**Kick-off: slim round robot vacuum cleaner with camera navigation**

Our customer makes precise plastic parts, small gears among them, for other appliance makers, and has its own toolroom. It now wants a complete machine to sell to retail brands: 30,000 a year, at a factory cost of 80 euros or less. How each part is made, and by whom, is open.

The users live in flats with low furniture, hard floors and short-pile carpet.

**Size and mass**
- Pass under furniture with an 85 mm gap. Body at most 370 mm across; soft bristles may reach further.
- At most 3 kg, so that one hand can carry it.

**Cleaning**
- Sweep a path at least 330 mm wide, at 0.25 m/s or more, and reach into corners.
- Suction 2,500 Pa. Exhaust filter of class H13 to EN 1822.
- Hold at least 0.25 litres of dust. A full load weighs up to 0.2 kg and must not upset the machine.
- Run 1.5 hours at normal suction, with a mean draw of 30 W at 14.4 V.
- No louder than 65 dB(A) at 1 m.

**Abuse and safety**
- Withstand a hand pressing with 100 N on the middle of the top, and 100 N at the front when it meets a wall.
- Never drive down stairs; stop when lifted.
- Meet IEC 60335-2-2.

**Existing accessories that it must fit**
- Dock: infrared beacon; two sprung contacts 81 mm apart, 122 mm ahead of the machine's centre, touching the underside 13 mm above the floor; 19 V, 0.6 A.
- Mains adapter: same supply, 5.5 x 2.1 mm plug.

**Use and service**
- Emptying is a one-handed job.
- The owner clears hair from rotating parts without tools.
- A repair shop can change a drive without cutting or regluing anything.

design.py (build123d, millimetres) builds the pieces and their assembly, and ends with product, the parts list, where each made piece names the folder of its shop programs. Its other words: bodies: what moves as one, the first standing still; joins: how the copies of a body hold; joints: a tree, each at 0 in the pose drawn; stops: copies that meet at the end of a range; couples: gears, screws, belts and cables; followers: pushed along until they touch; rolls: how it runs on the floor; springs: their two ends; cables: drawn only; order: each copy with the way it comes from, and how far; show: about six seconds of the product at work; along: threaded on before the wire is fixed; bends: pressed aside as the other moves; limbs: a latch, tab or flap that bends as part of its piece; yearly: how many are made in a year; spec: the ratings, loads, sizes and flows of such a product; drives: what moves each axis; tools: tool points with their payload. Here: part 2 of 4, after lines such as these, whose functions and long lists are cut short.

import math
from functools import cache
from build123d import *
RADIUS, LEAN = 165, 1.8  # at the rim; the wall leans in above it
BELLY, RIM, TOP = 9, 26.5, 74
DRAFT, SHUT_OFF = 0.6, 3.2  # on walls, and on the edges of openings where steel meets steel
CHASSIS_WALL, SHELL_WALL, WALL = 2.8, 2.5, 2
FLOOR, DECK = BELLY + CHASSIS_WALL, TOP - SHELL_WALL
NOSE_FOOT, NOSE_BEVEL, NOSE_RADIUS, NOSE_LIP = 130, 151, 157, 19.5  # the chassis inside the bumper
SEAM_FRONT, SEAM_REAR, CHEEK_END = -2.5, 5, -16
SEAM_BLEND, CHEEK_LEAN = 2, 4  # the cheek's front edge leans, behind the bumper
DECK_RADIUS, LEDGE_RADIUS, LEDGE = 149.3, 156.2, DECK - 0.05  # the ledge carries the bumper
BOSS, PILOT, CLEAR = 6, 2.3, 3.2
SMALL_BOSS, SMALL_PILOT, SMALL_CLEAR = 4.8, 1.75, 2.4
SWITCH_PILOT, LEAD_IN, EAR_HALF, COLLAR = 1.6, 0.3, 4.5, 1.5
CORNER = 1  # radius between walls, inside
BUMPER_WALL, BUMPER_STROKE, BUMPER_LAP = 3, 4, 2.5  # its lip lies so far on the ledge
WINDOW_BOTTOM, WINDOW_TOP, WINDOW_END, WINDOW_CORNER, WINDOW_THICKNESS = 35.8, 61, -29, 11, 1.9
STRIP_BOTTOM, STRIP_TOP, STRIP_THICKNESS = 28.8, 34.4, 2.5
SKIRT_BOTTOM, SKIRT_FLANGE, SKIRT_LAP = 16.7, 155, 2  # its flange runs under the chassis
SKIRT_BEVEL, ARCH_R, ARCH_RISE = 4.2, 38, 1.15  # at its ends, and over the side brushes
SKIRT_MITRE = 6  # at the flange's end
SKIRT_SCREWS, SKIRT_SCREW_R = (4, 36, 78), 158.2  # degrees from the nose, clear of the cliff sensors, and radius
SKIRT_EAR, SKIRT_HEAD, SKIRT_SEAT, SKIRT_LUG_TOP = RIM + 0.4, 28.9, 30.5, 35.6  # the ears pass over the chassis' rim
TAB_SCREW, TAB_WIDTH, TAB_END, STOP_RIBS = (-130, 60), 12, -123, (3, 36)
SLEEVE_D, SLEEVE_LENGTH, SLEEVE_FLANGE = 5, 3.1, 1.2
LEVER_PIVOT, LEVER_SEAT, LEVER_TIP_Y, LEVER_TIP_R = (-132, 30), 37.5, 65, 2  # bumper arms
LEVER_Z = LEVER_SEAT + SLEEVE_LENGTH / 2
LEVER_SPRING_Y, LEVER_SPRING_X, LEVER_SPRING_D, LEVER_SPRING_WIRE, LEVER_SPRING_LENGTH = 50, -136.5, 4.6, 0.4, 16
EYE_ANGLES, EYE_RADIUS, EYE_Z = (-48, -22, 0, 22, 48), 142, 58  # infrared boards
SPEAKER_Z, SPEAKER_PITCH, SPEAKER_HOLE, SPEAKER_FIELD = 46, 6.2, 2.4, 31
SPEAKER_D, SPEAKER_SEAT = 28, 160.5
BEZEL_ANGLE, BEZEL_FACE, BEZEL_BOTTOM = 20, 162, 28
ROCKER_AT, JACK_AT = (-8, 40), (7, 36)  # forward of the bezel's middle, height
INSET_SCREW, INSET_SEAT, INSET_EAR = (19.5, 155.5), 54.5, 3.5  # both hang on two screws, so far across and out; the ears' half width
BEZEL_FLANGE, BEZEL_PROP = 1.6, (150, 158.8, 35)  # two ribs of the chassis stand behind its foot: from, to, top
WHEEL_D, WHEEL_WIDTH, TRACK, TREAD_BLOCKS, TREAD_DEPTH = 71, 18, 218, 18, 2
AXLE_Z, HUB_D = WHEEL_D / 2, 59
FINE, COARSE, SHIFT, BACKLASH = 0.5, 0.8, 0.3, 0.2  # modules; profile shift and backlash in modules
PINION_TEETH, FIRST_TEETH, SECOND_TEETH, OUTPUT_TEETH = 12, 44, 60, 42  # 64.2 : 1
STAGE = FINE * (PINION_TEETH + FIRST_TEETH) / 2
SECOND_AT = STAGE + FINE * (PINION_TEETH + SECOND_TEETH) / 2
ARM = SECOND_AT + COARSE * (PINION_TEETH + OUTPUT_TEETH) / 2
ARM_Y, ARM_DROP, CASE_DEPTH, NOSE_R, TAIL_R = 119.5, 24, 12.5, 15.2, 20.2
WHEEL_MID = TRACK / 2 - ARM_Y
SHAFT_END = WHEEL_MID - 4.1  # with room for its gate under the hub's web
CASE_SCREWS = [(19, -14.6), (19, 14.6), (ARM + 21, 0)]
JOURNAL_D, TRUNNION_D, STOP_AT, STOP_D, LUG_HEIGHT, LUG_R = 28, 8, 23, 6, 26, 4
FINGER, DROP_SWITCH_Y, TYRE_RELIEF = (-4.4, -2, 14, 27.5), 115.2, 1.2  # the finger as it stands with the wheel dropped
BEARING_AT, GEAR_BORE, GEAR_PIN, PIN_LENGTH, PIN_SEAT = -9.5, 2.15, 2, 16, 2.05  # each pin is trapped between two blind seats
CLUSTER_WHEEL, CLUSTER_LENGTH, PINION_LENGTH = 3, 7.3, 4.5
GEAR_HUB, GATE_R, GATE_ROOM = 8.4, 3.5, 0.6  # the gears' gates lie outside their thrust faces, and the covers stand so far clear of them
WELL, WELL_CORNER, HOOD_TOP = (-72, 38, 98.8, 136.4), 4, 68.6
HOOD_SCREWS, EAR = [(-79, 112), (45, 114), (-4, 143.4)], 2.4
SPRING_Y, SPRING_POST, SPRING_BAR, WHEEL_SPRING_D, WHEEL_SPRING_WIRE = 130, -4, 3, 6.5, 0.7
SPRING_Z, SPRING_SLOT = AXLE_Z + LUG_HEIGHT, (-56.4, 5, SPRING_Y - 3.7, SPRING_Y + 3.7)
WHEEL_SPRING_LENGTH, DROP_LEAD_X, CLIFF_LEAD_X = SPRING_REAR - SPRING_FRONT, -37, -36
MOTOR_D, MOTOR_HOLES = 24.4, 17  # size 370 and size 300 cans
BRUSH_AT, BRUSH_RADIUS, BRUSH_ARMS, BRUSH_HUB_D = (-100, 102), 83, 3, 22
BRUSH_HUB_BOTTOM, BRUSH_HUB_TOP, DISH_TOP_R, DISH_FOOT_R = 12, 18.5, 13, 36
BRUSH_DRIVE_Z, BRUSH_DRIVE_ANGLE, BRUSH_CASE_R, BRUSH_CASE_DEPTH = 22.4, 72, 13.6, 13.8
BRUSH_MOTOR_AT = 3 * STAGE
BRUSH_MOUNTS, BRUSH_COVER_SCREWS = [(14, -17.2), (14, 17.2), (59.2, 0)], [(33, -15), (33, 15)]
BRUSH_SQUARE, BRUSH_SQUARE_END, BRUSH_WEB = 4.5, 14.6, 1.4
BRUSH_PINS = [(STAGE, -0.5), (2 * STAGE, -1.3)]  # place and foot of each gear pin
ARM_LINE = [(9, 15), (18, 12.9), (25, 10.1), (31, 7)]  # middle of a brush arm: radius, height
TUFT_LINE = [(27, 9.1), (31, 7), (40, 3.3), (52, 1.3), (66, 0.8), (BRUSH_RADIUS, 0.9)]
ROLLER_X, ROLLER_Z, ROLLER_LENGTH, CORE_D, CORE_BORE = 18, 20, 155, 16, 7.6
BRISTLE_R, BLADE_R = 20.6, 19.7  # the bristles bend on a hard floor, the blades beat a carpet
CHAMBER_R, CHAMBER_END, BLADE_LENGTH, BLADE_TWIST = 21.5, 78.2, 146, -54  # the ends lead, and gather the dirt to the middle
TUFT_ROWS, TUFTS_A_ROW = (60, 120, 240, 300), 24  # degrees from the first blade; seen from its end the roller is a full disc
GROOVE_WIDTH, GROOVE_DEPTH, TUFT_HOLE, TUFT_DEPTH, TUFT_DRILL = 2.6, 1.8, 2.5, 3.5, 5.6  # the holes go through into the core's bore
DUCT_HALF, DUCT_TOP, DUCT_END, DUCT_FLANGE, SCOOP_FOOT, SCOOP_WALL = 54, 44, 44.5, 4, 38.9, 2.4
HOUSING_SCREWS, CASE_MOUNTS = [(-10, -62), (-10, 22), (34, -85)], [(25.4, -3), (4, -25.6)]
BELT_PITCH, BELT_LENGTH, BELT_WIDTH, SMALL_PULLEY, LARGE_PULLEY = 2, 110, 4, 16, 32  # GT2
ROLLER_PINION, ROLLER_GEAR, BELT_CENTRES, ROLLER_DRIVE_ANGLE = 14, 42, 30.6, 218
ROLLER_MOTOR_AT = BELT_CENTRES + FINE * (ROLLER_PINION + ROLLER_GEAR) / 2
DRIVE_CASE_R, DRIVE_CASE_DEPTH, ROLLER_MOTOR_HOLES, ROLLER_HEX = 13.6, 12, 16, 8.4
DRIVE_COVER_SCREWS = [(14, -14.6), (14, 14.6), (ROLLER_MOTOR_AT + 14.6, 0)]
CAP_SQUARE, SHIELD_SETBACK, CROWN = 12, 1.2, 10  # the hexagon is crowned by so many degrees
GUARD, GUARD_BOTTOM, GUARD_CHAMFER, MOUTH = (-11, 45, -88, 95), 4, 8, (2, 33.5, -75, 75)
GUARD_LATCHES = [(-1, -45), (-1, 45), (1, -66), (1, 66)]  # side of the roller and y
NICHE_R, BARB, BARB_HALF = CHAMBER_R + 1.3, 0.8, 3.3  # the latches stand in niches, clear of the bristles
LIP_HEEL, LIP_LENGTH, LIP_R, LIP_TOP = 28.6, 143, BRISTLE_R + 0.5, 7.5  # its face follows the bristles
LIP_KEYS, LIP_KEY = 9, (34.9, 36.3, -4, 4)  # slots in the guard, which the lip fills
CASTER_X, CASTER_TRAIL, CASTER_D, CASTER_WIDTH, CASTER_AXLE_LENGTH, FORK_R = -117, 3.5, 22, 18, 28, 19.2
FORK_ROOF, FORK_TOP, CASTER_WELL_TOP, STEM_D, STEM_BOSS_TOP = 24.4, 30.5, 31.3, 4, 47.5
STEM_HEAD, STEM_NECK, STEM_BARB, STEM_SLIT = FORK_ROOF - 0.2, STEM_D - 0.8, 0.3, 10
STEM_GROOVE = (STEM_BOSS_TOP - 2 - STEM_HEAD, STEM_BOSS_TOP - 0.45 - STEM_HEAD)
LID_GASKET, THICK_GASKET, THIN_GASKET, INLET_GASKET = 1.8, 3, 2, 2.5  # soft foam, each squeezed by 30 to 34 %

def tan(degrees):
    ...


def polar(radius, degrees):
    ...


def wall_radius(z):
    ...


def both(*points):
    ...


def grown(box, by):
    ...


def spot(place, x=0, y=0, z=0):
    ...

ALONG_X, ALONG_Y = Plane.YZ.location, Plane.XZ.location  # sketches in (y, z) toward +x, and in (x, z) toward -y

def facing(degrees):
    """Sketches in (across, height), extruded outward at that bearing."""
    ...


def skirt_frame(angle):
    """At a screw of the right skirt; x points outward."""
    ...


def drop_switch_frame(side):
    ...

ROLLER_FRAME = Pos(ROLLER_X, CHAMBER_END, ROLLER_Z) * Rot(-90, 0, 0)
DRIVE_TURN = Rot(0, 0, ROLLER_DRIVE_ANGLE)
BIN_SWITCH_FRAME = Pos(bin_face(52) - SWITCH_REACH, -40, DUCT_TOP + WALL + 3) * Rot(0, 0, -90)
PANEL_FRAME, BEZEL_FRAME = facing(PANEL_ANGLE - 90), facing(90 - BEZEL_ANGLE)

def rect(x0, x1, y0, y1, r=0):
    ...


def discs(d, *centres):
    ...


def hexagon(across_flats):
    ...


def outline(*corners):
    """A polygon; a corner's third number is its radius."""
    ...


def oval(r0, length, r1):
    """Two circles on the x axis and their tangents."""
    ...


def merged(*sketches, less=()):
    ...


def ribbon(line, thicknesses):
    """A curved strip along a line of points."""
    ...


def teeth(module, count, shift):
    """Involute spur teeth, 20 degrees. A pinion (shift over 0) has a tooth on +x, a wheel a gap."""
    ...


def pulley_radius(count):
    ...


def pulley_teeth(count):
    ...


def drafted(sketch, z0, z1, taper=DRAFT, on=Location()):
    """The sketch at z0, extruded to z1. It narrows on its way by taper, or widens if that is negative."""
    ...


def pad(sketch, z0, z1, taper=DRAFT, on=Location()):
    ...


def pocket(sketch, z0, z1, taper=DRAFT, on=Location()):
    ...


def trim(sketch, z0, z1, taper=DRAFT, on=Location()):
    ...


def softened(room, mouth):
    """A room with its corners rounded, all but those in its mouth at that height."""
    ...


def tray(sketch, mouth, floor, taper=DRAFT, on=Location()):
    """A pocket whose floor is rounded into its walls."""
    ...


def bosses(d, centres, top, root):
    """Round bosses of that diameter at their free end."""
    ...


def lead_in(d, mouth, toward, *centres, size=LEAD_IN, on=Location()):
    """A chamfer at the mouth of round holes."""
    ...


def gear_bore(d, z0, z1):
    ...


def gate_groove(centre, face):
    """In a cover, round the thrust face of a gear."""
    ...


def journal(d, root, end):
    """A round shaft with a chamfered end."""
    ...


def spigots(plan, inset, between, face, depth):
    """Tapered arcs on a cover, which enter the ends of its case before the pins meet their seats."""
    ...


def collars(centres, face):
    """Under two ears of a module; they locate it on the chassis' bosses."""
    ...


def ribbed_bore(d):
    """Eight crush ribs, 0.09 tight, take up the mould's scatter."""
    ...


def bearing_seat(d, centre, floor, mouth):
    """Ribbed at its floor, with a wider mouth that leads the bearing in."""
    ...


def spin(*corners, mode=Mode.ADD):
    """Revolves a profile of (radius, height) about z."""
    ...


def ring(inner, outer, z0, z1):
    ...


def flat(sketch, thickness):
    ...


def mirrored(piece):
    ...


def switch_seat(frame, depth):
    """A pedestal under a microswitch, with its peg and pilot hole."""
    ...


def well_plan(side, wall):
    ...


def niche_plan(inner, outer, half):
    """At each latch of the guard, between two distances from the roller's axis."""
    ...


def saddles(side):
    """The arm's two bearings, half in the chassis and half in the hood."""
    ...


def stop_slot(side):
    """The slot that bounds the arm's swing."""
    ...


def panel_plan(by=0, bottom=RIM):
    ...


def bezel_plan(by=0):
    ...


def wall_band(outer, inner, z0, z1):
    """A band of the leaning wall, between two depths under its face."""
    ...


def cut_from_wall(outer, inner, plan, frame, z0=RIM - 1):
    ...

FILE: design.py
def inset_ears(frame):
    """Two forked ears behind the panel or the bezel, screwed to bosses under the deck"""
    across, out = INSET_SCREW
    with BuildPart() as ears:
        for x in (-across, across):
            section, half = rect(x - INSET_EAR, x + INSET_EAR, INSET_SEAT - WALL, INSET_SEAT), SMALL_CLEAR / 2
            pad(section, out, out - INSET_EAR, DRAFT, frame)
            pad(section, out, RADIUS, -DRAFT, frame)
            fork = outline((x - half, -out - half, 1.1), (x + half, -out - half, 1.1), (x + half + 0.1, INSET_EAR + 1 - out), (x - half - 0.1, INSET_EAR + 1 - out))
            pocket(fork, INSET_SEAT - 3, INSET_SEAT + 1, 0, frame * Rot(-90, 0, 0))
        add(wall_band(SHELL_WALL + 0.05, 30, RIM, TOP), mode=Mode.INTERSECT)
    return ears.part


@cache
def make_speaker_panel():
    holes = [((k - (4 - abs(row)) / 2) * SPEAKER_PITCH, SPEAKER_Z + row * polar(SPEAKER_PITCH, 60)[1]) for row in range(-2, 3) for k in range(5 - abs(row))]
    with BuildPart() as part:
        add(cut_from_wall(0, SHELL_WALL + 0.05, panel_plan(), PANEL_FRAME))
        add(cut_from_wall(-1, 0.25, discs(SPEAKER_FIELD, (0, SPEAKER_Z)), PANEL_FRAME), mode=Mode.SUBTRACT)
        # Flange behind the shell's wall and a ring for the speaker
        add(cut_from_wall(SHELL_WALL + 0.05, SHELL_WALL + 1.25, merged(panel_plan(2.5), less=[panel_plan(-2, RIM - 2)]), PANEL_FRAME))
        with BuildPart():
            pad(discs(SPEAKER_D + 3.2, (0, SPEAKER_Z)), SPEAKER_SEAT - 2.5, RADIUS, -1.5, PANEL_FRAME)
            add(wall_band(1, 12, RIM, TOP), mode=Mode.INTERSECT)
            pocket(discs(SPEAKER_D + 0.1, (0, SPEAKER_Z)), SPEAKER_SEAT, SPEAKER_SEAT - 3, -1.5, PANEL_FRAME)
            pocket(discs(SPEAKER_D - 0.8, (0, SPEAKER_Z)), SPEAKER_SEAT, RADIUS, 1.5, PANEL_FRAME)
        add(inset_ears(PANEL_FRAME))
        pocket(discs(SPEAKER_HOLE, *holes), SPEAKER_SEAT + 0.1, RADIUS + 1, 0, PANEL_FRAME)
    return part.part


@cache
def make_switch_bezel():
    """Holds a 19 x 13 snap-in rocker switch and an M8 panel socket for the 5.5 x 2.1 plug."""
    (x, z), back, half = ROCKER_AT, BEZEL_FACE - 2.6, INSET_SCREW[0] + INSET_EAR + 0.5
    with BuildPart() as part:
        pad(bezel_plan(), back, RADIUS + 1, 0, BEZEL_FRAME)
        add(wall_band(-3, 0, RIM, TOP), mode=Mode.SUBTRACT)
        flange = merged(rect(-half, half, RIM + 0.3, INSET_SEAT - 0.3), rect(8 - half, half - 8, RIM + 0.3, INSET_SEAT + 1))  # it passes under the bosses
        add(cut_from_wall(SHELL_WALL + 0.05, SHELL_WALL + 0.05 + BEZEL_FLANGE, flange, BEZEL_FRAME))
        add(inset_ears(BEZEL_FRAME))
        pocket(merged(rect(x - 7.6, x + 7.6, z - 10.6, z + 10.6), discs(10.6, JACK_AT)), BEZEL_FACE, RADIUS + 1, -2, BEZEL_FRAME)
        pocket(merged(rect(x - 6.4, x + 6.4, z - 9.55, z + 9.55), discs(8.2, JACK_AT)), back, BEZEL_FACE, -1, BEZEL_FRAME)
    return part.part


# Bumper
def window_plan(by=0):
    end, top, bottom = WINDOW_END + by, WINDOW_TOP + by, WINDOW_BOTTOM - by
    return outline((-200, bottom), (end + 0.3, bottom), (end, top, WINDOW_CORNER + by), (-200, top))


def window_band(by, outer):
    with BuildPart() as band:
        add(wall_band(outer, WINDOW_THICKNESS + by / 2, RIM, TOP))
        trim(window_plan(by), -170, 170, 0, ALONG_Y)
    return band.part


def eye_apertures(by=0):
    return merged(*[rect(*grown((polar(RADIUS - 2, angle - 4)[1], polar(RADIUS - 2, angle + 4)[1], EYE_Z - 12, EYE_Z), by), 2) for angle in EYE_ANGLES])


def bumper_half():
    side = outline((-200, RIM), (SEAM_FRONT, RIM), (SEAM_FRONT - (TOP - RIM) * tan(1.5), TOP + 0.1, SEAM_BLEND + 0.4), (-200, TOP + 0.1))
    return drafted(side, -200, 200, 0, ALONG_Y)


def skirt_screws():
    return both(*[spot(skirt_frame(angle))[:2] for angle in SKIRT_SCREWS])


@cache
def make_bumper():
    """Its lip slides on the shell's ledge all round, which takes its weight and a hand's."""
    inner, lap, lip = RADIUS - BUMPER_WALL, RADIUS - BUMPER_WALL / 2, LEDGE_RADIUS - BUMPER_LAP
    with BuildPart() as part:
        spin((lap, RIM), (RADIUS, RIM), (wall_radius(TOP), TOP, 3), (lip + 0.3, TOP), (lip, TOP - 0.3), (lip, DECK + 0.5), (lip + 0.8, DECK),
            (wall_radius(DECK) - BUMPER_WALL, DECK, 0.8), (inner - 0.06, RIM + SKIRT_LAP), (lap - 0.05, RIM + SKIRT_LAP))
        add(bumper_half(), mode=Mode.INTERSECT)
        # Lugs for the skirts' screws
        lug = merged(discs(SMALL_BOSS), rect(0, inner + 0.4 - SKIRT_SCREW_R, -1.5, 1.5))
        for angle in SKIRT_SCREWS:
            for side in (-1, 1):
                pad(lug, SKIRT_SEAT, SKIRT_LUG_TOP, -DRAFT, skirt_frame(side * angle))
        pocket(discs(SMALL_PILOT, *skirt_screws()), SKIRT_SEAT, SKIRT_LUG_TOP)
        add(window_band(0.1, -2), mode=Mode.SUBTRACT)
        pocket(eye_apertures(), -170, -100, DRAFT, ALONG_X)  # apertures behind the window
    return part.part


@cache
def make_infrared_window():
    with BuildPart() as part:
        add(window_band(0, 0))
    return part.part


@cache
def make_bumper_strip():
    outer = wall_radius(STRIP_BOTTOM) + STRIP_THICKNESS
    with BuildPart() as part:
        spin((wall_radius(STRIP_BOTTOM) + 0.03, STRIP_BOTTOM), (outer, STRIP_BOTTOM, 0.5), (outer - 0.1, STRIP_TOP, 0.5), (wall_radius(STRIP_TOP) + 0.03, STRIP_TOP))
        trim(rect(-200, WINDOW_END + 0.3, -200, 200), STRIP_BOTTOM, STRIP_TOP)
    return part.part


def skirt_quarter():
    return drafted(rect(-200, SEAM_FRONT, 0.1, 200), RIM + SKIRT_LAP, SKIRT_BOTTOM - 1, 1)


def skirt_notches():
    """Under each ear, through the flange: the driver's way."""
    half, wall = SMALL_BOSS / 2 + 1.6, RADIUS - BUMPER_WALL + 0.05 - SKIRT_SCREW_R
    foot = half + SKIRT_EAR * tan(4)
    with BuildPart() as notch:
        pad(outline((-foot, 0), (foot, 0), (half, SKIRT_EAR), (-half, SKIRT_EAR)), -10, 10, 0, ALONG_X)
        trim(outline((-half - SKIRT_EAR * tan(4), 0), (wall + SKIRT_EAR * tan(DRAFT), 0), (wall, SKIRT_EAR), (-half, SKIRT_EAR)), -10, 10, 0, ALONG_Y)
    return [skirt_frame(angle) * notch.part for angle in SKIRT_SCREWS]


@cache
def make_right_skirt():
    inner, lap, top = RADIUS - BUMPER_WALL, RADIUS - BUMPER_WALL / 2 - 0.1, SKIRT_BOTTOM + 2.4
    (x, y), half = TAB_SCREW, TAB_WIDTH / 2
    with BuildPart() as part:
        spin((SKIRT_FLANGE, SKIRT_BOTTOM), (RADIUS - 0.3, SKIRT_BOTTOM, 2.4), (RADIUS, RIM), (lap, RIM),
            (lap - 0.03, RIM + SKIRT_LAP - 0.05), (inner, RIM + SKIRT_LAP - 0.05), (inner - 0.2, top, 0.6), (SKIRT_FLANGE, top))
        add(skirt_quarter(), mode=Mode.INTERSECT)
        # The bevel runs out ahead of the end; a shallow arch and a notch clear the side brush over the whole stroke
        foot = RADIUS - SKIRT_BEVEL
        pocket(outline((foot - 1, SKIRT_BOTTOM - 1), (foot + 6, SKIRT_BOTTOM - 1), (foot + 6, SKIRT_BOTTOM + 6)), -60, 0, 0, ALONG_X)
        with BuildPart(mode=Mode.PRIVATE) as arch:
            spin((0, 0), (ARCH_R + 2, 0), (ARCH_R + 2, SKIRT_BOTTOM - 0.15), (ARCH_R / 2, SKIRT_BOTTOM + ARCH_RISE), (0, SKIRT_BOTTOM + ARCH_RISE))
            pad(discs(BRUSH_HUB_D + BUMPER_STROKE + 3), 0, top + 0.1, 0)
        add(Pos(BRUSH_AT[0] - BUMPER_STROKE / 2, BRUSH_AT[1]) * arch.part, mode=Mode.SUBTRACT)
        # The flange's mitred end passes the chassis' step when a hit at one side turns the bumper
        mitre = outline((SEAM_FRONT + 1, SKIRT_FLANGE - 1), (SEAM_FRONT + 1, SKIRT_FLANGE + SKIRT_MITRE + 1), (SEAM_FRONT - SKIRT_MITRE - 1, SKIRT_FLANGE - 1))
        pocket(mitre, top, SKIRT_BOTTOM, -DRAFT)
        # Slotted tab that guides the bumper and ends its way out
        root = [(-math.sqrt((SKIRT_FLANGE + 2) ** 2 - edge**2), edge) for edge in (y - half, y + half)]
        pad(outline(root[0], (TAB_END, y - half, 3), (TAB_END, y + half, 3), root[1]), SKIRT_BOTTOM, top, 0)
        pocket(rect(x - BUMPER_STROKE - SLEEVE_D / 2 - 0.5, x + SLEEVE_D / 2, y - SLEEVE_D / 2 - 0.3, y + SLEEVE_D / 2 + 0.3, 2), SKIRT_BOTTOM, top, 0)
        # Ribs that end the stroke on the chassis, so that a knock passes the tab by
        ribs = [rect(-math.sqrt((inner + 0.6) ** 2 - at**2), -140, at - 1, at + 1) for at in STOP_RIBS]
        pad(merged(*ribs, less=[discs(2 * NOSE_RADIUS, (-BUMPER_STROKE, 0))]), RIM, top - 0.5, -DRAFT)
        # Three ears on its lap are screwed to the bumper from below
        add(skirt_notches(), mode=Mode.SUBTRACT)
        ear, back = SMALL_BOSS / 2 + 1.6, inner - 0.25 - SKIRT_SCREW_R
        for frame in map(skirt_frame, SKIRT_SCREWS):
            pad(outline((-3.5, -ear, 3), (back, -ear), (back, ear), (-3.5, ear, 3)), SKIRT_EAR, SKIRT_SEAT, DRAFT, frame)
            pad(rect(back - 1, back + 0.8, -ear, ear), SKIRT_EAR, RIM + SKIRT_LAP - 0.05, DRAFT, frame)
            pocket(discs(4.7), SKIRT_EAR, SKIRT_HEAD, DRAFT, frame)
            pocket(discs(SMALL_CLEAR + 0.2), SKIRT_HEAD, SKIRT_SEAT, 0, frame)
    return part.part


def make_left_skirt():
    return mirrored(make_right_skirt())


def make_sleeve():
    """Under the screws of the bumper's tabs and arms, and of the fan; z = 0 is under the head"""
    with BuildPart() as part:
        pad(discs(8.6), 0, -SLEEVE_FLANGE, 0)
        pad(discs(SLEEVE_D), -SLEEVE_FLANGE, -SLEEVE_FLANGE - SLEEVE_LENGTH)
        pocket(discs(3.05), -SLEEVE_FLANGE - SLEEVE_LENGTH, 0, -DRAFT)
    return part.part


def lever_tip():
    reach = wall_radius(LEVER_Z + 3) - BUMPER_WALL - LEVER_TIP_R
    return -math.sqrt(reach**2 - LEVER_TIP_Y**2) - LEVER_PIVOT[0], LEVER_TIP_Y - LEVER_PIVOT[1]


@cache
def make_bumper_arm():
    """Its tip pushes the bumper out, its tail holds a switch pressed; turned over, it serves the left side"""
    (x, y), seat, spring = lever_tip(), LEVER_SPRING_X - LEVER_PIVOT[0], LEVER_SPRING_Y - LEVER_PIVOT[1]
    beam = Rot(0, 0, math.degrees(math.atan2(y, x))) * oval(1.8, math.hypot(x, y), LEVER_TIP_R)
    with BuildPart() as part:
        pad(merged(beam, rect(0, 21, -1.5, 1.5), rect(seat - 2.5, seat, spring - 2.8, spring + 2.8), less=[discs(9.4)]), -3, 3, 0)
        pad(discs(10.4), -SLEEVE_LENGTH / 2 + 0.1, SLEEVE_LENGTH / 2 - 0.1, 0)
        pocket(discs(SLEEVE_D + 0.25), -3, 3, 0)
        pad(discs(3.2, (spring, 0)), seat, seat + 5, 5, ALONG_X)
    return part.part


def make_bumper_spring():
    return ring(LEVER_SPRING_D - 2 * LEVER_SPRING_WIRE, LEVER_SPRING_D, 0, LEVER_SPRING_LENGTH)


# Caster
def fork_slot(wall):
    return rect(*grown((CASTER_TRAIL - CASTER_D / 2 - 0.9, CASTER_TRAIL + CASTER_D / 2 + 0.9, -CASTER_WIDTH / 2 - 0.5, CASTER_WIDTH / 2 + 0.5), wall), 5 + wall)


def fork_bowl(inset):
    top = 20 + (inset > 0)
    with BuildPart() as body:
        spin((0, 8 + inset), (14.5 - inset / 2, 8 + inset, 4 - inset), (FORK_R - 0.2 - inset, 13 + inset / 2, 4 - inset), (FORK_R - inset, top), (0, top))
    return body.part


def axle_hole(side):
    """Tight on the axle, with a wider mouth."""
    r, end = 2.47 / 2, CASTER_AXLE_LENGTH / 2
    with BuildPart() as hole:
        spin((0, CASTER_WIDTH / 2), (r, CASTER_WIDTH / 2), (r, end - LEAD_IN), (r + LEAD_IN, end), (r + LEAD_IN, 60), (0, 60))
    return Pos(CASTER_TRAIL, 0, CASTER_D / 2) * Rot(-90 * side, 0, 0) * hole.part


@cache
def make_caster_fork():
    with BuildPart() as inside:
        pad(fork_slot(1.6), 8, FORK_ROOF + WALL)
        pad(rect(CASTER_TRAIL - 2.4, CASTER_TRAIL + 2.4, -FORK_R, FORK_R), 8, CASTER_D / 2 + 2.6)
        with BuildPart(mode=Mode.INTERSECT):
            add(fork_bowl(0.8))
            pad(discs(2 * FORK_R - 1.6), 21, FORK_TOP, 0)
    with BuildPart() as part:
        add(fork_bowl(0))
        add(fork_bowl(1.6), mode=Mode.SUBTRACT)
        add(inside.part)
        bosses(STEM_D + 4, [(0, 0)], FORK_TOP, FORK_ROOF)
        pocket(fork_slot(0), 8, FORK_ROOF)
        pocket(discs(STEM_D + 0.2), FORK_ROOF, FORK_TOP, 0)
        lead_in(STEM_D + 0.2, FORK_ROOF, FORK_TOP)
        for side in (-1, 1):
            add(axle_hole(side), mode=Mode.SUBTRACT)
    return part.part


def make_caster_wheel():
    half = CASTER_WIDTH / 2
    with BuildPart() as part:
        with BuildSketch(Plane.XZ):
            with BuildLine():
                ThreePointArc((7, -half), (CASTER_D / 2, 0), (7, half))
                Polyline((7, half), (1.45, half), (1.35, 0), (1.45, -half), (7, -half))
            make_face()
        revolve(axis=Axis.Z)
        for way in (-1, 1):
            pocket(merged(discs(11.4), less=[discs(5.6)]), way * half, way * 1, 1)
    return part.part


def make_caster_stem():
    """The fork turns on it; its groove snaps into the chassis, so that the caster pulls out from below. z = 0 is under the head"""
    r, neck, (low, high) = STEM_D / 2, STEM_NECK / 2, STEM_GROOVE
    with BuildPart() as part:
        spin((0, -1.4), (3.4, -1.4, 0.3), (3.4, 0), (r, 0), (r, low), (neck, low), (neck, high), (r, high), (r, high + 1.4), (r - 0.4, high + 1.8), (0, high + 1.8))
    return part.part


# Wheel drive
def case_plan(inset):
    return oval(NOSE_R - inset, ARM, TAIL_R - inset)


@cache
def make_left_gear_case():
    shoulder, pins = WELL[2] + 0.3 - ARM_Y, [(STAGE, 0), (SECOND_AT, 0)]
    with BuildPart() as part:
        pad(merged(case_plan(0), discs(SMALL_BOSS + 0.4, *CASE_SCREWS)), 0, CASE_DEPTH, -DRAFT)
        pad(rect(-LUG_R, LUG_R, 0, LUG_HEIGHT + LUG_R, LUG_R - 0.1), CASE_DEPTH, CASE_DEPTH - 4)
        pad(Rot(0, 0, ARM_DROP) * rect(*FINGER), 0, CASE_DEPTH, -DRAFT)  # presses the drop switch in the last 5 degrees
        tray(case_plan(WALL - 0.1), CASE_DEPTH, WALL)
        pad(discs(SMALL_BOSS, *CASE_SCREWS), WALL, CASE_DEPTH)
        pocket(Pos(0.5, LUG_HEIGHT) * Rot(0, 0, 135) * rect(-1, 8, -0.9, 0.9, 0.85), CASE_DEPTH - 4, CASE_DEPTH)  # the spring's loop drops into this slot
        pocket(discs(SMALL_PILOT, *CASE_SCREWS), CASE_DEPTH, WALL)
        # Sleeve round the motor; its end is the arm's inner journal
        pad(discs(2 * NOSE_R - 0.4), 0, shoulder)
        pad(discs(JOURNAL_D), shoulder, shoulder - 3, 1)
        pad(discs(5, *pins), 0, -2, 0)
        pocket(discs(MOTOR_D + 0.2), 0, shoulder - 3, -DRAFT)
        pocket(merged(discs(6.5), discs(3.2, *both((0, MOTOR_HOLES / 2)))), 0, WALL, 0)
        pad(discs(4.6, pins[0]), WALL, 4.5, 0)
        pad(discs(4.6, pins[1]), WALL, WALL + 0.2, 0)
        pocket(discs(PIN_SEAT, *pins), -0.8, WALL, 0)
        pocket(discs(PIN_SEAT, *pins), WALL, 4.5, -1)
        lead_in(PIN_SEAT, 4.5, 0, pins[0])
        lead_in(PIN_SEAT, WALL + 0.2, 0, pins[1])
        # Seat of the 688 bearing
        pad(discs(20.2, (ARM, 0)), 0, BEARING_AT)
        fillet(part.edges().filter_by(GeomType.CIRCLE).sort_by_distance((ARM - 10.1, 0, 0))[0], CORNER)
        bearing_seat(16, (ARM, 0), BEARING_AT + 5, BEARING_AT)
        pocket(discs(14.2, (ARM, 0)), BEARING_AT + 5, WALL)
    return part.part


def make_right_gear_case():
    return mirrored(make_left_gear_case())


@cache
def make_gear_cover():
    outer, wall, pins = CASE_DEPTH + WALL, WELL[3] - ARM_Y, [(STAGE, 0), (SECOND_AT, 0)]
    with BuildPart() as part:
        pad(merged(case_plan(-0.13), discs(SMALL_BOSS + 0.66, *CASE_SCREWS)), CASE_DEPTH, outer, 2)
        pad(discs(5, *pins), outer, outer + 1.9, 0)
        pad(discs(11.5), outer, wall - 0.4, 0)
        pad(discs(TRUNNION_D), wall - 0.4, wall + 2.5, 0)
        pad(discs(STOP_D, (STOP_AT, 0)), wall + 2.1, outer, -DRAFT)
        pocket(merged(discs(4.6), discs(STOP_D - 3.6, (STOP_AT, 0))), CASE_DEPTH, wall + 0.8)
        pocket(discs(PIN_SEAT, *pins), CASE_DEPTH, outer + 1, 0)
        pocket(merged(discs(8.2, (ARM, 0)), discs(SMALL_CLEAR, *CASE_SCREWS)), CASE_DEPTH, outer, 0)
        lead_in(PIN_SEAT, CASE_DEPTH, outer, *pins, size=0.5)
        lead_in(8.2, CASE_DEPTH, outer, (ARM, 0))
        gate_groove(pins[1], CASE_DEPTH)
        spigots(case_plan, WALL, (-5, ARM + 7), CASE_DEPTH, 4)
    return part.part


@cache
def make_pinion():
    with BuildPart() as part:
        pad(teeth(FINE, PINION_TEETH, SHIFT), 0, PINION_LENGTH, 0)
        gear_bore(1.97, 0, PINION_LENGTH)
    return part.part


@cache
def make_cluster_gear():
    """First gear of the wheel drives, first and second of the brush drives."""
    with BuildPart() as part:
        pad(teeth(FINE, FIRST_TEETH, -SHIFT), 0, CLUSTER_WHEEL, 0)
        pad(teeth(FINE, PINION_TEETH, SHIFT), CLUSTER_WHEEL, CLUSTER_LENGTH, 0)
        pocket(merged(discs(17.6), less=[discs(GEAR_HUB)]), 0, 1.2, 0)
        gear_bore(GEAR_BORE, 0, CLUSTER_LENGTH)
    return part.part


@cache
def make_second_gear():
    with BuildPart() as part:
        pad(teeth(COARSE, PINION_TEETH, SHIFT), 0, 6, 0)
        pad(teeth(FINE, SECOND_TEETH, -SHIFT), 6, 9.5, 0)
        pad(discs(GEAR_HUB), 9.5, 9.9, 0)
        pocket(merged(discs(25.4), less=[discs(GEAR_HUB)]), 9.5, 8, 0)
        gear_bore(GEAR_BORE, 0, 9.9)
    return part.part


@cache
def make_output_gear():
    """With the wheel's shaft: a journal in the cover, a seat for the bearing, and a hexagon. Heights as in the arm's frame."""
    low, high, end = WALL + 0.4, WALL + 5.9, SHAFT_END
    with BuildPart() as part:
        pad(teeth(COARSE, OUTPUT_TEETH, -SHIFT), low, high, 0)
        pocket(merged(discs(26.4), less=[discs(10.2)]), high, low + 2.5, 1)
        pad(discs(10.1), high, CASE_DEPTH - 0.3)
        journal(8, CASE_DEPTH - 0.3, CASE_DEPTH + WALL)
        pad(discs(10.1), low, BEARING_AT + 5)
        pad(discs(8.03), BEARING_AT + 5, BEARING_AT, 0)
        pad(hexagon(6.8), BEARING_AT, end)
        pocket(discs(5), CASE_DEPTH + WALL, BEARING_AT + 6)
        pocket(discs(PILOT), end, BEARING_AT + 6.5)
    return part.part

@cache
def make_wheel_hub():
    """z = 0 is the tyre's middle. The hexagon carries the torque, the screw only clamps it to the bearing."""
    half, r, web, nose = WHEEL_WIDTH / 2, HUB_D / 2, -4.7, BEARING_AT - WHEEL_MID
    with BuildPart() as part:
        spin((r - 0.1, -half), (r, -1), (r + 1, -1), (r + 1, 1), (r, 1), (r - 0.1, half), (r - 2, half), (r - 2.2, web, CORNER),
            (5.2, web, CORNER), (5.1, nose), (0, nose), (0, web - WALL), (r - 2.1, web - WALL, CORNER), (r - 2, -half))
        with PolarLocations(r + 1, 6):  # notches in the ridge key the tyre
            pocket(rect(-1, 1, -3, 3), -1, 1, 0)
        with PolarLocations(0, 6):
            pad(rect(4.9, r - 1, -0.6, 0.6), web, web + 3, 0)
        pocket(hexagon(6.95), nose, web)
        pocket(discs(CLEAR), web - WALL, web, 0)
    return part.part


@cache
def make_tyre():
    """Moulded over the hub: two rows of blocks, half a pitch apart."""
    half, r, base = WHEEL_WIDTH / 2, HUB_D / 2, WHEEL_D / 2 - TREAD_DEPTH
    with BuildPart() as part:
        spin((r - 1, -half), (WHEEL_D / 2 - 0.1, -half, 1), (WHEEL_D / 2, 0), (WHEEL_D / 2 - 0.1, half, 1), (r - 1, half))
        add(make_wheel_hub(), mode=Mode.SUBTRACT)
        for way in (-1, 1):
            with PolarLocations(0, TREAD_BLOCKS, 90 + way * 90 / TREAD_BLOCKS):
                pocket(outline((base, -1.5), (base + 3, -2.3), (base + 3, 2.3), (base, 1.5)), way * half, 0)
    return part.part


@cache
def hood_body(wall):
    """The room under the right hood, made larger by a wall."""
    top = HOOD_TOP - WALL + wall
    with BuildPart() as body:
        pad(well_plan(1, wall), AXLE_Z, top)
        pocket(outline((WELL[1] + wall + 4, 46 + wall / 3), (WELL[1] + wall - 17, 72 + wall / 3), (60, 72)), -90, -150, 0, ALONG_Y)
    return body.part


def hood_windows():
    """Cut from above: the slot through which the spring is hooked on, and one for the drop switch's lead."""
    return [*drafted(rect(*grown(SPRING_SLOT, -0.1), 3.5), SPRING_Z, DECK, -SHUT_OFF), *drafted(rect(DROP_LEAD_X - 3.5, DROP_LEAD_X + 3.5, WELL[2] - 4, WELL[2] + 2.6), HOOD_TOP + 1, 57, SHUT_OFF)]


@cache
def plain_hood():
    """The right hood, without the seat of its drop switch."""
    roof, bar, ear, r = HOOD_TOP - WALL, SPRING_POST + SPRING_BAR / 2, EAR_HALF, EAR_HALF - 0.1
    with BuildPart() as part:
        add(hood_body(WALL))
        (x0, y0), (x1, y1), (x2, y2) = HOOD_SCREWS
        pad(merged(rect(x0 - ear, x0 + 10, y0 - ear, y0 + ear, r), rect(x1 - 10, x1 + ear, y1 - ear, y1 + ear, r), rect(x2 - 4, x2 + 4, y2 - 10, y2 + 4, 3.9)), AXLE_Z, AXLE_Z + EAR, 0)
        pad(merged(*[rect(x, wall, y + way * 3.6, y + way * 5.2) for x, wall, y in ((x0, WELL[0] - 1, y0), (x1, WELL[1] + 1, y1)) for way in (-1, 1)]), AXLE_Z, AXLE_Z + 9)
        pad(merged(*[rect(x2 + way * 3.6, x2 + way * 5.2, WELL[3] + 1, y2) for way in (-1, 1)]), AXLE_Z, AXLE_Z + 14)
        collars(HOOD_SCREWS[:2], AXLE_Z)
        pocket(discs(CLEAR, *HOOD_SCREWS), AXLE_Z, AXLE_Z + EAR, 0)
        add(softened(hood_body(0), AXLE_Z), mode=Mode.SUBTRACT)
        # The tyre reaches through the roof; collars round its window and the spring's slot meet the deck, and let the cliff sensor's lead cross
        window = (-19.5, 19.5, WELL[2] + 0.5, ARM_Y - 0.5)
        pad(merged(rect(*grown(window, 1.6), 2), rect(*grown(SPRING_SLOT, 2), 5.6), less=[rect(CLIFF_LEAD_X - 1.5, CLIFF_LEAD_X + 1.5, ARM_Y, WELL[3])]), HOOD_TOP, DECK - 0.3, 0)
        pocket(rect(*window), roof - CORNER, DECK)
        add([*saddles(1), *stop_slot(1)], mode=Mode.SUBTRACT)
        # The spring's rear hook goes over a bar between two cheeks
        half = WHEEL_SPRING_D / 2 + 1.9
        pad(rect(bar - 3.5, bar + 3.5, SPRING_Y - half, SPRING_Y + half), SPRING_Z - 2, roof, -DRAFT)
        add(hood_windows(), mode=Mode.SUBTRACT)
        pocket(rect(bar - 5, bar + 5, SPRING_SLOT[2] + 0.1, SPRING_SLOT[3] - 0.1), SPRING_Z, SPRING_Z - 2, 0)
        pad(discs(SPRING_BAR - 0.1, (bar, SPRING_Z)), 0.5 - SPRING_Y - half, half - 0.5 - SPRING_Y, 0, ALONG_Y)
    return part.part


def hood(side):
    with BuildPart() as part:
        add(plain_hood())
        if side < 0:
            mirror(about=Plane.XZ, mode=Mode.REPLACE)
        switch_seat(drop_switch_frame(side), 4)
    return part.part


def make_left_hood():
    return hood(-1)


def make_right_hood():
    return hood(1)


def make_wheel_spring():
    return ring(WHEEL_SPRING_D - 2 * WHEEL_SPRING_WIRE, WHEEL_SPRING_D, 0, WHEEL_SPRING_LENGTH)


# Side brushes
def brush_plan(inset):
    return oval(BRUSH_CASE_R - inset, BRUSH_MOTOR_AT, BRUSH_CASE_R - inset)


@cache
def make_brush_case():
    floor, pins = 1.8, [(STAGE, 0), (2 * STAGE, 0)]
    ears = [rect(x - 3.5, x + 3.5, min(y, 0) - 3.5, max(y, 0) + 3.5, 3.4) for x, y in BRUSH_MOUNTS[:2]] + [rect(BRUSH_MOTOR_AT, BRUSH_MOUNTS[2][0] + 3.5, -3.5, 3.5, 3.4)]
    with BuildPart() as part:
        pad(merged(brush_plan(0), discs(SMALL_BOSS + 0.4, *BRUSH_COVER_SCREWS)), BRUSH_CASE_DEPTH, 0)
        pad(merged(*ears), BRUSH_CASE_DEPTH - EAR, BRUSH_CASE_DEPTH, 0)
        pocket(brush_plan(1.6), BRUSH_CASE_DEPTH, floor)
        pocket(discs(CLEAR, *BRUSH_MOUNTS), BRUSH_CASE_DEPTH - EAR, BRUSH_CASE_DEPTH, 0)
        pocket(discs(SMALL_PILOT, *BRUSH_COVER_SCREWS), BRUSH_CASE_DEPTH, floor)
        pad(discs(10.4), 0, -2.8, 0)
        pad(merged(discs(10), discs(4.4, pins[0])), floor, floor + 0.4, 0)
        pad(discs(4.4, pins[1]), floor, 5.9)
        pocket(discs(7.15), -2.8, floor + 0.4, -DRAFT)
        for x, foot in BRUSH_PINS:
            pad(discs(4.4, (x, 0)), 0, foot - 0.8, 0)
            pocket(discs(PIN_SEAT, (x, 0)), foot, 5.9, 0)
        lead_in(PIN_SEAT, floor + 0.4, 0, pins[0])
        lead_in(PIN_SEAT, 5.9, 0, pins[1])
    return part.part


@cache
def make_brush_cover():
    inner, outer, pins = BRUSH_CASE_DEPTH, BRUSH_CASE_DEPTH + WALL, [(STAGE, 0), (2 * STAGE, 0)]
    with BuildPart() as part:
        pad(merged(brush_plan(0), discs(SMALL_BOSS + 0.4, *BRUSH_COVER_SCREWS)), inner, outer, 2)
        pad(discs(7.4), inner, inner - 3, 0)
        pad(discs(4.4, pins[0]), inner, 9.9)
        pocket(discs(4.2), inner - 3, inner + 0.9)
        pad(discs(4.4, (0, 0), pins[0]), outer, outer + 0.8, 0)
        pocket(discs(2.6), inner + 0.9, inner + 0.9 + GATE_ROOM, 3)
        gate_groove(pins[1], inner)
        for x, foot in BRUSH_PINS:
            pocket(discs(PIN_SEAT, (x, 0)), 9.9, foot + PIN_LENGTH + 0.2, 0)
        pocket(merged(discs(6.5, (BRUSH_MOTOR_AT, 0)), discs(2.2, *both((BRUSH_MOTOR_AT, MOTOR_HOLES / 2))), discs(SMALL_CLEAR, *BRUSH_COVER_SCREWS)), inner, outer, 0)
        lead_in(4.2, inner - 3, outer)
        lead_in(PIN_SEAT, 9.9, outer, pins[0])
        lead_in(PIN_SEAT, inner, outer, pins[1])
        spigots(brush_plan, 1.7, (-5, BRUSH_MOTOR_AT + 5), inner, 6.5)
    return part.part


@cache
def make_brush_gear():
    """With the brush's shaft and square. Heights as in the drive's frame."""
    shoulder, end, half = BRUSH_HUB_TOP - BRUSH_DRIVE_Z, BRUSH_SQUARE_END + 0.2 - BRUSH_DRIVE_Z, BRUSH_SQUARE / 2
    with BuildPart() as part:
        pad(teeth(FINE, FIRST_TEETH, -SHIFT), 2.4, 6, 0)
        pocket(merged(discs(17.6), less=[discs(6.4)]), 6, 4.4, 0)
        pad(discs(4.1), 6, BRUSH_CASE_DEPTH + 0.7)
        pad(discs(7.04), 2.4, shoulder)
        pad(rect(-half, half, -half, half), shoulder, end)
        pocket(discs(SMALL_PILOT), end, 5)
    return part.part


@cache
def make_brush_hub():
    half = BRUSH_SQUARE / 2 + 0.06
    with BuildPart() as part:
        spin((0, BRUSH_HUB_BOTTOM), (BRUSH_HUB_D / 2 - 0.6, BRUSH_HUB_BOTTOM, 1.5), (BRUSH_HUB_D / 2, ARM_LINE[0][1] - 0.4), (BRUSH_HUB_D / 2 - 0.6, BRUSH_HUB_TOP, 1), (0, BRUSH_HUB_TOP))
        with PolarLocations(0, BRUSH_ARMS):
            pad(ribbon(ARM_LINE, (3.2, 3.4, 3.8, 4)), -3.6, 3.6, 0, ALONG_Y)
            add(make_tuft(), mode=Mode.SUBTRACT)
        pocket(merged(discs(16.4), less=[discs(11)]), BRUSH_HUB_TOP, BRUSH_HUB_BOTTOM + 3, 2)
        pocket(rect(-half, half, -half, half), BRUSH_HUB_TOP, BRUSH_SQUARE_END)
        pocket(discs(5), BRUSH_HUB_BOTTOM, BRUSH_SQUARE_END - BRUSH_WEB, 0)
        pocket(discs(SMALL_CLEAR), BRUSH_HUB_BOTTOM, BRUSH_SQUARE_END, 0)
    return part.part


@cache
def make_tuft():
    """Nylon bristles, bent onto the floor."""
    (root, _), (neck, _) = TUFT_LINE[:2]
    with BuildPart() as part:
        pad(ribbon(TUFT_LINE, (1.9, 1.9, 1.7, 1.5, 1.3, 1)), -5, 5, 0, ALONG_Y)
        trim(outline((root - 1, -2.3), (neck + 1, -2.3), (BRUSH_RADIUS + 1, -4.4), (BRUSH_RADIUS + 1, 4.4), (neck + 1, 2.3), (root - 1, 2.3)), -1, 12, 0)
    return part.part


def make_felt_washer():
    return flat(merged(discs(14), less=[discs(7.2)]), 1)


# Roller
@cache
def tunnel(wall):
    """The roller's chamber above its axis and the duct to the bin, made larger by a wall."""
    past = WALL - wall
    with BuildPart() as body:
        pad(discs(2 * (CHAMBER_R + wall), (ROLLER_X, ROLLER_Z)), -CHAMBER_END - 1 - past, CHAMBER_END + WALL + 1, 0, ALONG_Y)
        trim(rect(-30, 60, -CHAMBER_END - wall, 100), ROLLER_Z, 60)
        pad(rect(ROLLER_X - wall, DUCT_END - 1 + 2 * past, -DUCT_HALF - wall, DUCT_HALF + wall), ROLLER_Z, DUCT_TOP + wall)
    return body.part


def duct_flange(thickness):
    """Leans back like the bay's wall, against which it holds the duct's gasket; a negative thickness gives the room behind it."""
    top, half = DUCT_TOP + DUCT_FLANGE, DUCT_HALF + DUCT_FLANGE + 0.3
    lean = (top - ROLLER_Z) * tan(DRAFT)
    with BuildPart() as body:
        pad(outline((DUCT_END, ROLLER_Z), (DUCT_END + lean, top), (DUCT_END + lean - thickness, top), (DUCT_END - thickness, ROLLER_Z)), -70, 70, 0, ALONG_Y)
        trim(rect(0, 100, -half, half), top, ROLLER_Z, -SHUT_OFF)
    return body.part


def case_mount_holes():
    return drafted(discs(SMALL_PILOT, *CASE_MOUNTS), 0, -7, DRAFT, ROLLER_FRAME)


@cache
def make_roller_housing():
    (rear_x, rear_y), (top_x, top_y) = CASE_MOUNTS
    with BuildPart() as part:
        add(tunnel(WALL))
        add(duct_flange(1.8))
        fillet([edge for edge in part.edges().filter_by_position(Axis.X, DUCT_END - 3, DUCT_END) if edge.is_interior], CORNER)
        x2, y2 = HOUSING_SCREWS[2]
        ears = [rect(x - EAR_HALF, x + 10, y - EAR_HALF, y + EAR_HALF, EAR_HALF - 0.1) for x, y in HOUSING_SCREWS[:2]]
        pad(merged(*ears, rect(x2 - 4, x2 + 4, y2 - 4, y2 + 10, 3.9)), ROLLER_Z, ROLLER_Z + EAR, 0)
        collars(HOUSING_SCREWS[:2], ROLLER_Z)
        pocket(discs(CLEAR, *HOUSING_SCREWS), ROLLER_Z, ROLLER_Z + EAR, 0)
        for x0, x1, y in ((rear_x - 4, rear_x + 2.3, rear_y), (top_x - 2.4, top_x + 2.4, top_y)):
            pad(rect(ROLLER_X + x0, ROLLER_X + x1, CHAMBER_END - 8, CHAMBER_END + 1), ROLLER_Z - y + 2.3, ROLLER_Z, -DRAFT)
        pad(niche_plan(CHAMBER_R, NICHE_R + 2.8, 6), ROLLER_Z, ROLLER_Z + 4.4)
        switch_seat(BIN_SWITCH_FRAME, 4)
        add([*softened(tunnel(0), ROLLER_Z), duct_flange(-30)], mode=Mode.SUBTRACT)
        pocket(rect(-30, 60, CHAMBER_END, 100), 0, 60, 0)
        add(case_mount_holes(), mode=Mode.SUBTRACT)
        # Notches for the end cap and the guard's latches
        pocket(rect(ROLLER_X - CAP_SQUARE / 2 - 0.2, ROLLER_X + CAP_SQUARE / 2 + 0.2, -CHAMBER_END - 4, -CHAMBER_END + 1), ROLLER_Z, ROLLER_Z + CAP_SQUARE / 2 + 0.1)
        pocket(niche_plan(CHAMBER_R - 2, NICHE_R + 1, 4.5), ROLLER_Z, ROLLER_Z + 2.8, 0)
    return part.part


def make_duct_gasket():
    """Squeezed to 1.4 between the housing's flange and the bay's wall."""
    half = DUCT_HALF + DUCT_FLANGE
    return flat(merged(rect(-half, half, ROLLER_Z + 0.05, DUCT_TOP + DUCT_FLANGE), less=[rect(-DUCT_HALF, DUCT_HALF, 0, DUCT_TOP)]), THIN_GASKET)


def drive_plan(inset):
    return oval(DRIVE_CASE_R - inset, ROLLER_MOTOR_AT, DRIVE_CASE_R - inset)


@cache
def make_drive_case():
    """Closes the chamber's right end, and carries the motor, gear, belt and the 6800 bearing."""
    r = CHAMBER_R + WALL
    with BuildPart() as part:
        pad(merged(discs(2 * r), rect(-r, r, 0, 20), *[rect(min(x, 0) - 2.3, x + 2.3, y - 2.3, max(y, -12) + 2.3, 2.2) for x, y in CASE_MOUNTS],
            less=[rect(-30, 30, ROLLER_Z - FLOOR - 0.1, 30)]), 0, WALL, 0)
        pad(rect(0.3 - CHAMBER_R, CHAMBER_R - 0.3, 0, ROLLER_Z - BELLY - 0.1), 0, WALL, 0)  # through the floor, down to the guard's rib
        pad(merged(drive_plan(0), discs(SMALL_BOSS + 0.4, *DRIVE_COVER_SCREWS)), 0, DRIVE_CASE_DEPTH, DRAFT, DRIVE_TURN)
        tray(drive_plan(1.7), DRIVE_CASE_DEPTH, WALL, DRAFT, DRIVE_TURN)
        pad(discs(2 * DRIVE_CASE_R - 2), WALL, 6)
        bearing_seat(19, (0, 0), 1, 6)
        pocket(merged(discs(15), discs(SMALL_CLEAR, *CASE_MOUNTS)), 0, WALL, 0)
        pad(discs(5, (BELT_CENTRES, 0)), WALL, 4.4, 0, DRIVE_TURN)
        pocket(discs(PIN_SEAT, (BELT_CENTRES, 0)), 0.9, 4.4, 0, DRIVE_TURN)
        lead_in(PIN_SEAT, 4.4, 0, (BELT_CENTRES, 0), on=DRIVE_TURN)
        pocket(merged(discs(8.1, (ROLLER_MOTOR_AT, 0)), discs(2.7, *both((ROLLER_MOTOR_AT, ROLLER_MOTOR_HOLES / 2)))), 0, WALL, 0, DRIVE_TURN)
        pocket(discs(SMALL_PILOT, *DRIVE_COVER_SCREWS), DRIVE_CASE_DEPTH, WALL, DRAFT, DRIVE_TURN)
    return part.part


@cache
def make_drive_cover():
    inner, outer = DRIVE_CASE_DEPTH, DRIVE_CASE_DEPTH + 1.8
    with BuildPart() as part:
        pad(merged(drive_plan(0.13), discs(SMALL_BOSS + 0.14, *DRIVE_COVER_SCREWS)), inner, outer, 2)
        pad(discs(5, (BELT_CENTRES, 0)), outer, outer + 2.4, 0)
        pocket(discs(PIN_SEAT, (BELT_CENTRES, 0)), inner, inner + 3.2, 0)
        pocket(merged(discs(8.2), discs(SMALL_CLEAR, *DRIVE_COVER_SCREWS)), inner, outer, 0)
        lead_in(PIN_SEAT, inner, outer, (BELT_CENTRES, 0), size=0.5)
        lead_in(8.2, inner, outer)
        gate_groove((BELT_CENTRES, 0), inner)
        spigots(drive_plan, 1.8, (-30, ROLLER_MOTOR_AT + 4), inner, 4)
    return part.part


@cache
def make_roller_pinion():
    with BuildPart() as part:
        pad(teeth(FINE, ROLLER_PINION, SHIFT), 0, PINION_LENGTH, 0)
        gear_bore(2.27, 0, PINION_LENGTH)
    return part.part


@cache
def make_gear_pulley():
    """Heights as in the drive's frame."""
    with BuildPart() as part:
        pad(teeth(FINE, ROLLER_GEAR, -SHIFT), 2.6, 5.9, 0)
        pad(discs(13), 5.9, 7.2, 0)
        pad(pulley_teeth(SMALL_PULLEY), 7.2, DRIVE_CASE_DEPTH - 0.3, 0)
        pocket(discs(16.6), 2.6, 4.6, 0)
        gear_bore(GEAR_BORE, 4.6, DRIVE_CASE_DEPTH - 0.3)
    return part.part


@cache
def make_roller_pulley():
    """Its hexagon drives the roller, and is crowned so that the roller can be tilted out."""
    top = DRIVE_CASE_DEPTH - 0.3
    with BuildPart() as part:
        pad(hexagon(ROLLER_HEX), -3, 1, -DRAFT)
        pad(hexagon(ROLLER_HEX), -3, -5.5, CROWN)
        pad(discs(10.08), 1, 6, 0)
        pad(discs(12), 6, 6.4, 0)
        pad(discs(22.4), 6.4, 7.2, 0)
        pad(pulley_teeth(LARGE_PULLEY), 7.2, top, 0)
        journal(8, top, top + 2.1)
        pocket(merged(discs(15), less=[discs(8)]), top, 8.6, 1)
        pocket(discs(5), top + 2.1, -3.5)
    return part.part


def make_belt():
    large, small = pulley_radius(LARGE_PULLEY), pulley_radius(SMALL_PULLEY)
    return flat(merged(oval(large + 0.7, BELT_CENTRES, small + 0.7), less=[oval(large, BELT_CENTRES, small)]), BELT_WIDTH)


def core_bores():
    """From the driven end a flared hexagon, from the other a seat for the 684 bearing."""
    half, hollow = ROLLER_LENGTH / 2, hexagon(ROLLER_HEX + 0.2)
    driven = [*drafted(hollow, half - 1.2, half, -CROWN), *drafted(hollow, half - 1.2, half - 5.4), *drafted(discs(CORE_BORE), half - 5.4, 1)]
    return driven, [*drafted(ribbed_bore(9), 2 - half, 6 - half, 0), *drafted(discs(CORE_BORE), 6 - half, -1)]


def solid_core():
    half = ROLLER_LENGTH / 2
    with BuildPart() as part:
        pad(discs(CORE_D), 2 - half, half, 0)
        for end, way in ((2 - half, 1), (half - SHIELD_SETBACK, -1)):  # hair shields
            spin((0, end), (CORE_D / 2, end), (10, end + way * 0.2), (10, end + way * 1.5), (CORE_D / 2, end + way * 1.7), (0, end + way * 1.7))
    return part.part


@cache
def core_blank():
    """As moulded, with a chevron groove for each blade."""
    floor, end, half = CORE_D / 2 - GROOVE_DEPTH, BLADE_LENGTH / 2 - 1, GROOVE_WIDTH / 2
    swing = polar(CORE_D / 2 - GROOVE_DEPTH / 2, BLADE_TWIST / 2)[1]
    line = [(swing, -end), (-swing, 0), (swing, end)]
    with BuildPart() as groove:
        pad(outline(*[(y + half, z) for y, z in line], *[(y - half, z) for y, z in line[::-1]]), 0, CORE_D, 0, ALONG_X)
        pocket(discs(2 * floor), -ROLLER_LENGTH, ROLLER_LENGTH, 0)
    with BuildPart() as part:
        add(solid_core())
        with PolarLocations(0, 2):
            add(groove.part, mode=Mode.SUBTRACT)
        for bore in core_bores():
            add(bore, mode=Mode.SUBTRACT)
    return part.part


def tuft_frames():
    """Four chevron rows between the blades, each half a pitch on from the last; z points outward from the root of each tuft."""
    pitch = (BLADE_LENGTH - 2 * TUFT_HOLE) / TUFTS_A_ROW
    places = [(row, (k + 0.25 + n % 2 / 2 - TUFTS_A_ROW / 2) * pitch) for n, row in enumerate(TUFT_ROWS) for k in range(TUFTS_A_ROW)]
    return [Pos(0, 0, z) * facing(row + BLADE_TWIST * (2 * abs(z) / BLADE_LENGTH - 0.5)) * Pos(0, 0, CORE_D / 2 - TUFT_DEPTH) for row, z in places]


@cache
def make_roller_core():
    r, end = TUFT_HOLE / 2, TUFT_DEPTH - TUFT_DRILL
    with BuildPart() as hole:
        spin((0, end - r / tan(59)), (r, end), (r, CORE_D), (0, CORE_D))
    with BuildPart() as part:
        add(core_blank())
        add([frame * hole.part for frame in tuft_frames()], mode=Mode.SUBTRACT)
    return part.part


def chevron(section, half):
    """The section, twisted one way above z = 0 and the other way below."""
    upper = Solid.extrude_linear_with_rotation((Rot(0, 0, -BLADE_TWIST / 2) * section).face(), (0, 0, 0), (0, 0, half), BLADE_TWIST * half / (BLADE_LENGTH / 2))
    return [upper, upper.mirror(Plane.XY)]


def blade_section():
    root, foot, r = CORE_D / 2 - GROOVE_DEPTH - 0.8, CORE_D / 2 + 1, BLADE_R
    return outline((root, -2.2), (foot, -2.2), (foot + 1.5, -0.8), (r, -0.5), (r, 0.5), (foot + 1.5, 0.8), (foot, 2.2), (root, 2.2))


@cache
def make_roller_blade():
    """Moulded onto the core, and keyed in its groove."""
    with BuildPart() as part:
        add(chevron(blade_section(), BLADE_LENGTH / 2))
        add(core_blank(), mode=Mode.SUBTRACT)
    return part.part


@cache
def make_roller_tuft():
    """Folded bristles; their staple is wider than the hole, and bites into its wall."""
    root, tip = (TUFT_HOLE + 0.09) / 2, BRISTLE_R - 0.1 - CORE_D / 2 + TUFT_DEPTH
    with BuildPart() as part:
        spin((0, 0), (root, 0), (root, TUFT_DEPTH), (root + 0.75, tip), (0, tip))
    return part.part


def make_end_cap():
    """z = 0 is the chamber's left end."""
    half, seat = CAP_SQUARE / 2, CHAMBER_END - ROLLER_LENGTH / 2 + 2
    with BuildPart() as part:
        pad(rect(-half, half, -half, half, 1), 0.1, -2.9, 0)
        pad(discs(20), 0.1, 1.7, 0)
        pad(discs(5.4), 1.7, seat, 0)
        pad(discs(4.08), seat, seat + 4, 0)
        pocket(rect(-half + 1.6, half - 1.6, -half + 1.6, half - 1.6), -2.9, 0.1, 0)
    return part.part


def guard_body(inset):
    x0, x1, y0, y1 = grown(GUARD, -inset)
    low, top = GUARD_BOTTOM + inset, BELLY + (inset > 0)
    with BuildPart() as body:
        pad(rect(x0, x1, y0, y1, 4 - inset), top, low, 2)
        for x, way in ((GUARD[0], 1), (GUARD[1], -1)):
            pocket(outline((x - way * 2, BELLY + 0.2 + inset * 1.1), (x + way * (GUARD_CHAMFER + 2), GUARD_BOTTOM - 1 + inset * 1.1), (x - way * 2, 0)), -100, 100, 0, ALONG_Y)
    return body.part


def along_latch(way, y, inner, outer, half, top, bottom):
    """A block at one of the guard's latches, between two distances from the roller's axis. It widens downward, least on its inner face."""
    with BuildPart() as block:
        pad(rect(ROLLER_X, ROLLER_X + way * outer, y - half, y + half), top, bottom, -SHUT_OFF)
        trim(rect(ROLLER_X + way * inner, ROLLER_X + way * 40, y - 20, y + 20), top, bottom, -DRAFT)
    return block.part


def latch_windows():
    """Under the barbs of the guard."""
    return [along_latch(way, y, NICHE_R - 0.15, NICHE_R + 0.9, BARB_HALF + 0.1, ROLLER_Z + (BARB - 0.1 if way > 0 else 0.05), 0) for way, y in GUARD_LATCHES]


def tab_gaps():
    """Over the foot of each finger tab."""
    return drafted(merged(*[rect(GUARD[1] + 2, GUARD[1] + 6, y - 7, y + 7) for way, y in GUARD_LATCHES if way > 0]), BELLY - 1.8, BELLY, 0)


def lip_keys():
    return drafted(merged(*[Pos(0, (k - (LIP_KEYS - 1) / 2) * LIP_LENGTH / LIP_KEYS) * rect(*LIP_KEY, 0.6) for k in range(LIP_KEYS)]), GUARD_BOTTOM, BELLY, -DRAFT)


@cache
def make_roller_guard():
    floor = GUARD_BOTTOM + 1.8
    with BuildPart() as part:
        add(guard_body(0))
        add(guard_body(1.8), mode=Mode.SUBTRACT)
        # The slope from the lip to the chassis' scoop, and the rib that shuts the chamber under the drive case
        edge, half = (MOUTH[1], GUARD_BOTTOM + 0.9), DUCT_HALF + 6
        pocket(outline(edge, (SCOOP_FOOT, BELLY), (MOUTH[1] - 1, BELLY), (MOUTH[1] - 1, edge[1])), -half, half, 0, ALONG_Y)
        pad(outline(edge, (GUARD[1] - GUARD_CHAMFER, edge[1]), (GUARD[1] - 1, BELLY), (SCOOP_FOOT, BELLY)), -half, half, 0, ALONG_Y)
        with BuildPart():
            pad(rect(GUARD[0], GUARD[1], CHAMBER_END + 0.2, CHAMBER_END + WALL - 0.2), BELLY, GUARD_BOTTOM, -DRAFT)
            add(guard_body(0.9), mode=Mode.INTERSECT)
            pocket(discs(2 * DRIVE_CASE_R + 0.4), -1, WALL + 1, 0, ROLLER_FRAME)
        pocket(rect(*MOUTH, 3), 0, BELLY, 0)
        add(lip_keys(), mode=Mode.SUBTRACT)
        for y in (y for way, y in GUARD_LATCHES if way > 0):  # finger tabs
            pad(outline((GUARD[1] - 2, BELLY), (GUARD[1] - 2, BELLY - 1.6), (GUARD[1] + 0.5, BELLY - 1.6), (GUARD[1] + 0.6, BELLY - 3.2),
                (GUARD[1] + 4.2, BELLY - 3.2), (GUARD[1] + 4.2, BELLY)), -y - 6, -y + 6, 0, ALONG_Y)
        add(tab_gaps(), mode=Mode.SUBTRACT)
        # Two square hooks in front; the two latches behind slope by 45 degrees and let go at 11 N on each finger tab
        faces = [(way, ROLLER_X + way * (NICHE_R - 0.15), y) for way, y in GUARD_LATCHES]
        for way, x, y in faces:
            with BuildPart():
                add(along_latch(way, y, NICHE_R - 1.35, NICHE_R + 1, BARB_HALF, ROLLER_Z + 2.5, floor + 0.7 * (way > 0)))
                trim(rect(x - way * 3, x + way * 0.2, y - 9, y + 9), ROLLER_Z + 2.5, 0, -DRAFT)
        add(latch_windows(), mode=Mode.SUBTRACT)
        for way, x, y in faces:
            back = [(-0.3, -0.4), (BARB, BARB - 0.1)] if way > 0 else [(-0.3, 0.05), (BARB, 0.05)]
            barb = [*back, (BARB, BARB + 0.2), (0.2, 2.5), (-0.3, 2.5)]
            pad(outline(*[(x + way * out, ROLLER_Z + up) for out, up in barb]), -y - BARB_HALF, -y + BARB_HALF, 0, ALONG_Y)
        # Rib under the end cap
        pad(rect(ROLLER_X - CAP_SQUARE / 2, ROLLER_X + CAP_SQUARE / 2, -CHAMBER_END - 2.4, -CHAMBER_END - 1), ROLLER_Z - CAP_SQUARE / 2 - 0.05, floor, -DRAFT)
    return part.part


def lip_section():
    """From the heel up to the guard, round its edge, and down along the bristles to the tip."""
    back = GUARD[1] - GUARD_CHAMFER
    face = [(ROLLER_X + math.sqrt(LIP_R**2 - (ROLLER_Z - z) ** 2), z) for z in (LIP_TOP, GUARD_BOTTOM, 0.6)]
    with BuildSketch() as sketch:
        with BuildLine():
            Polyline(face[2], (face[2][0], 0), (LIP_HEEL, 0), (back, GUARD_BOTTOM), (back, LIP_TOP), face[0])
            ThreePointArc(*face)
        make_face()
    return sketch.sketch
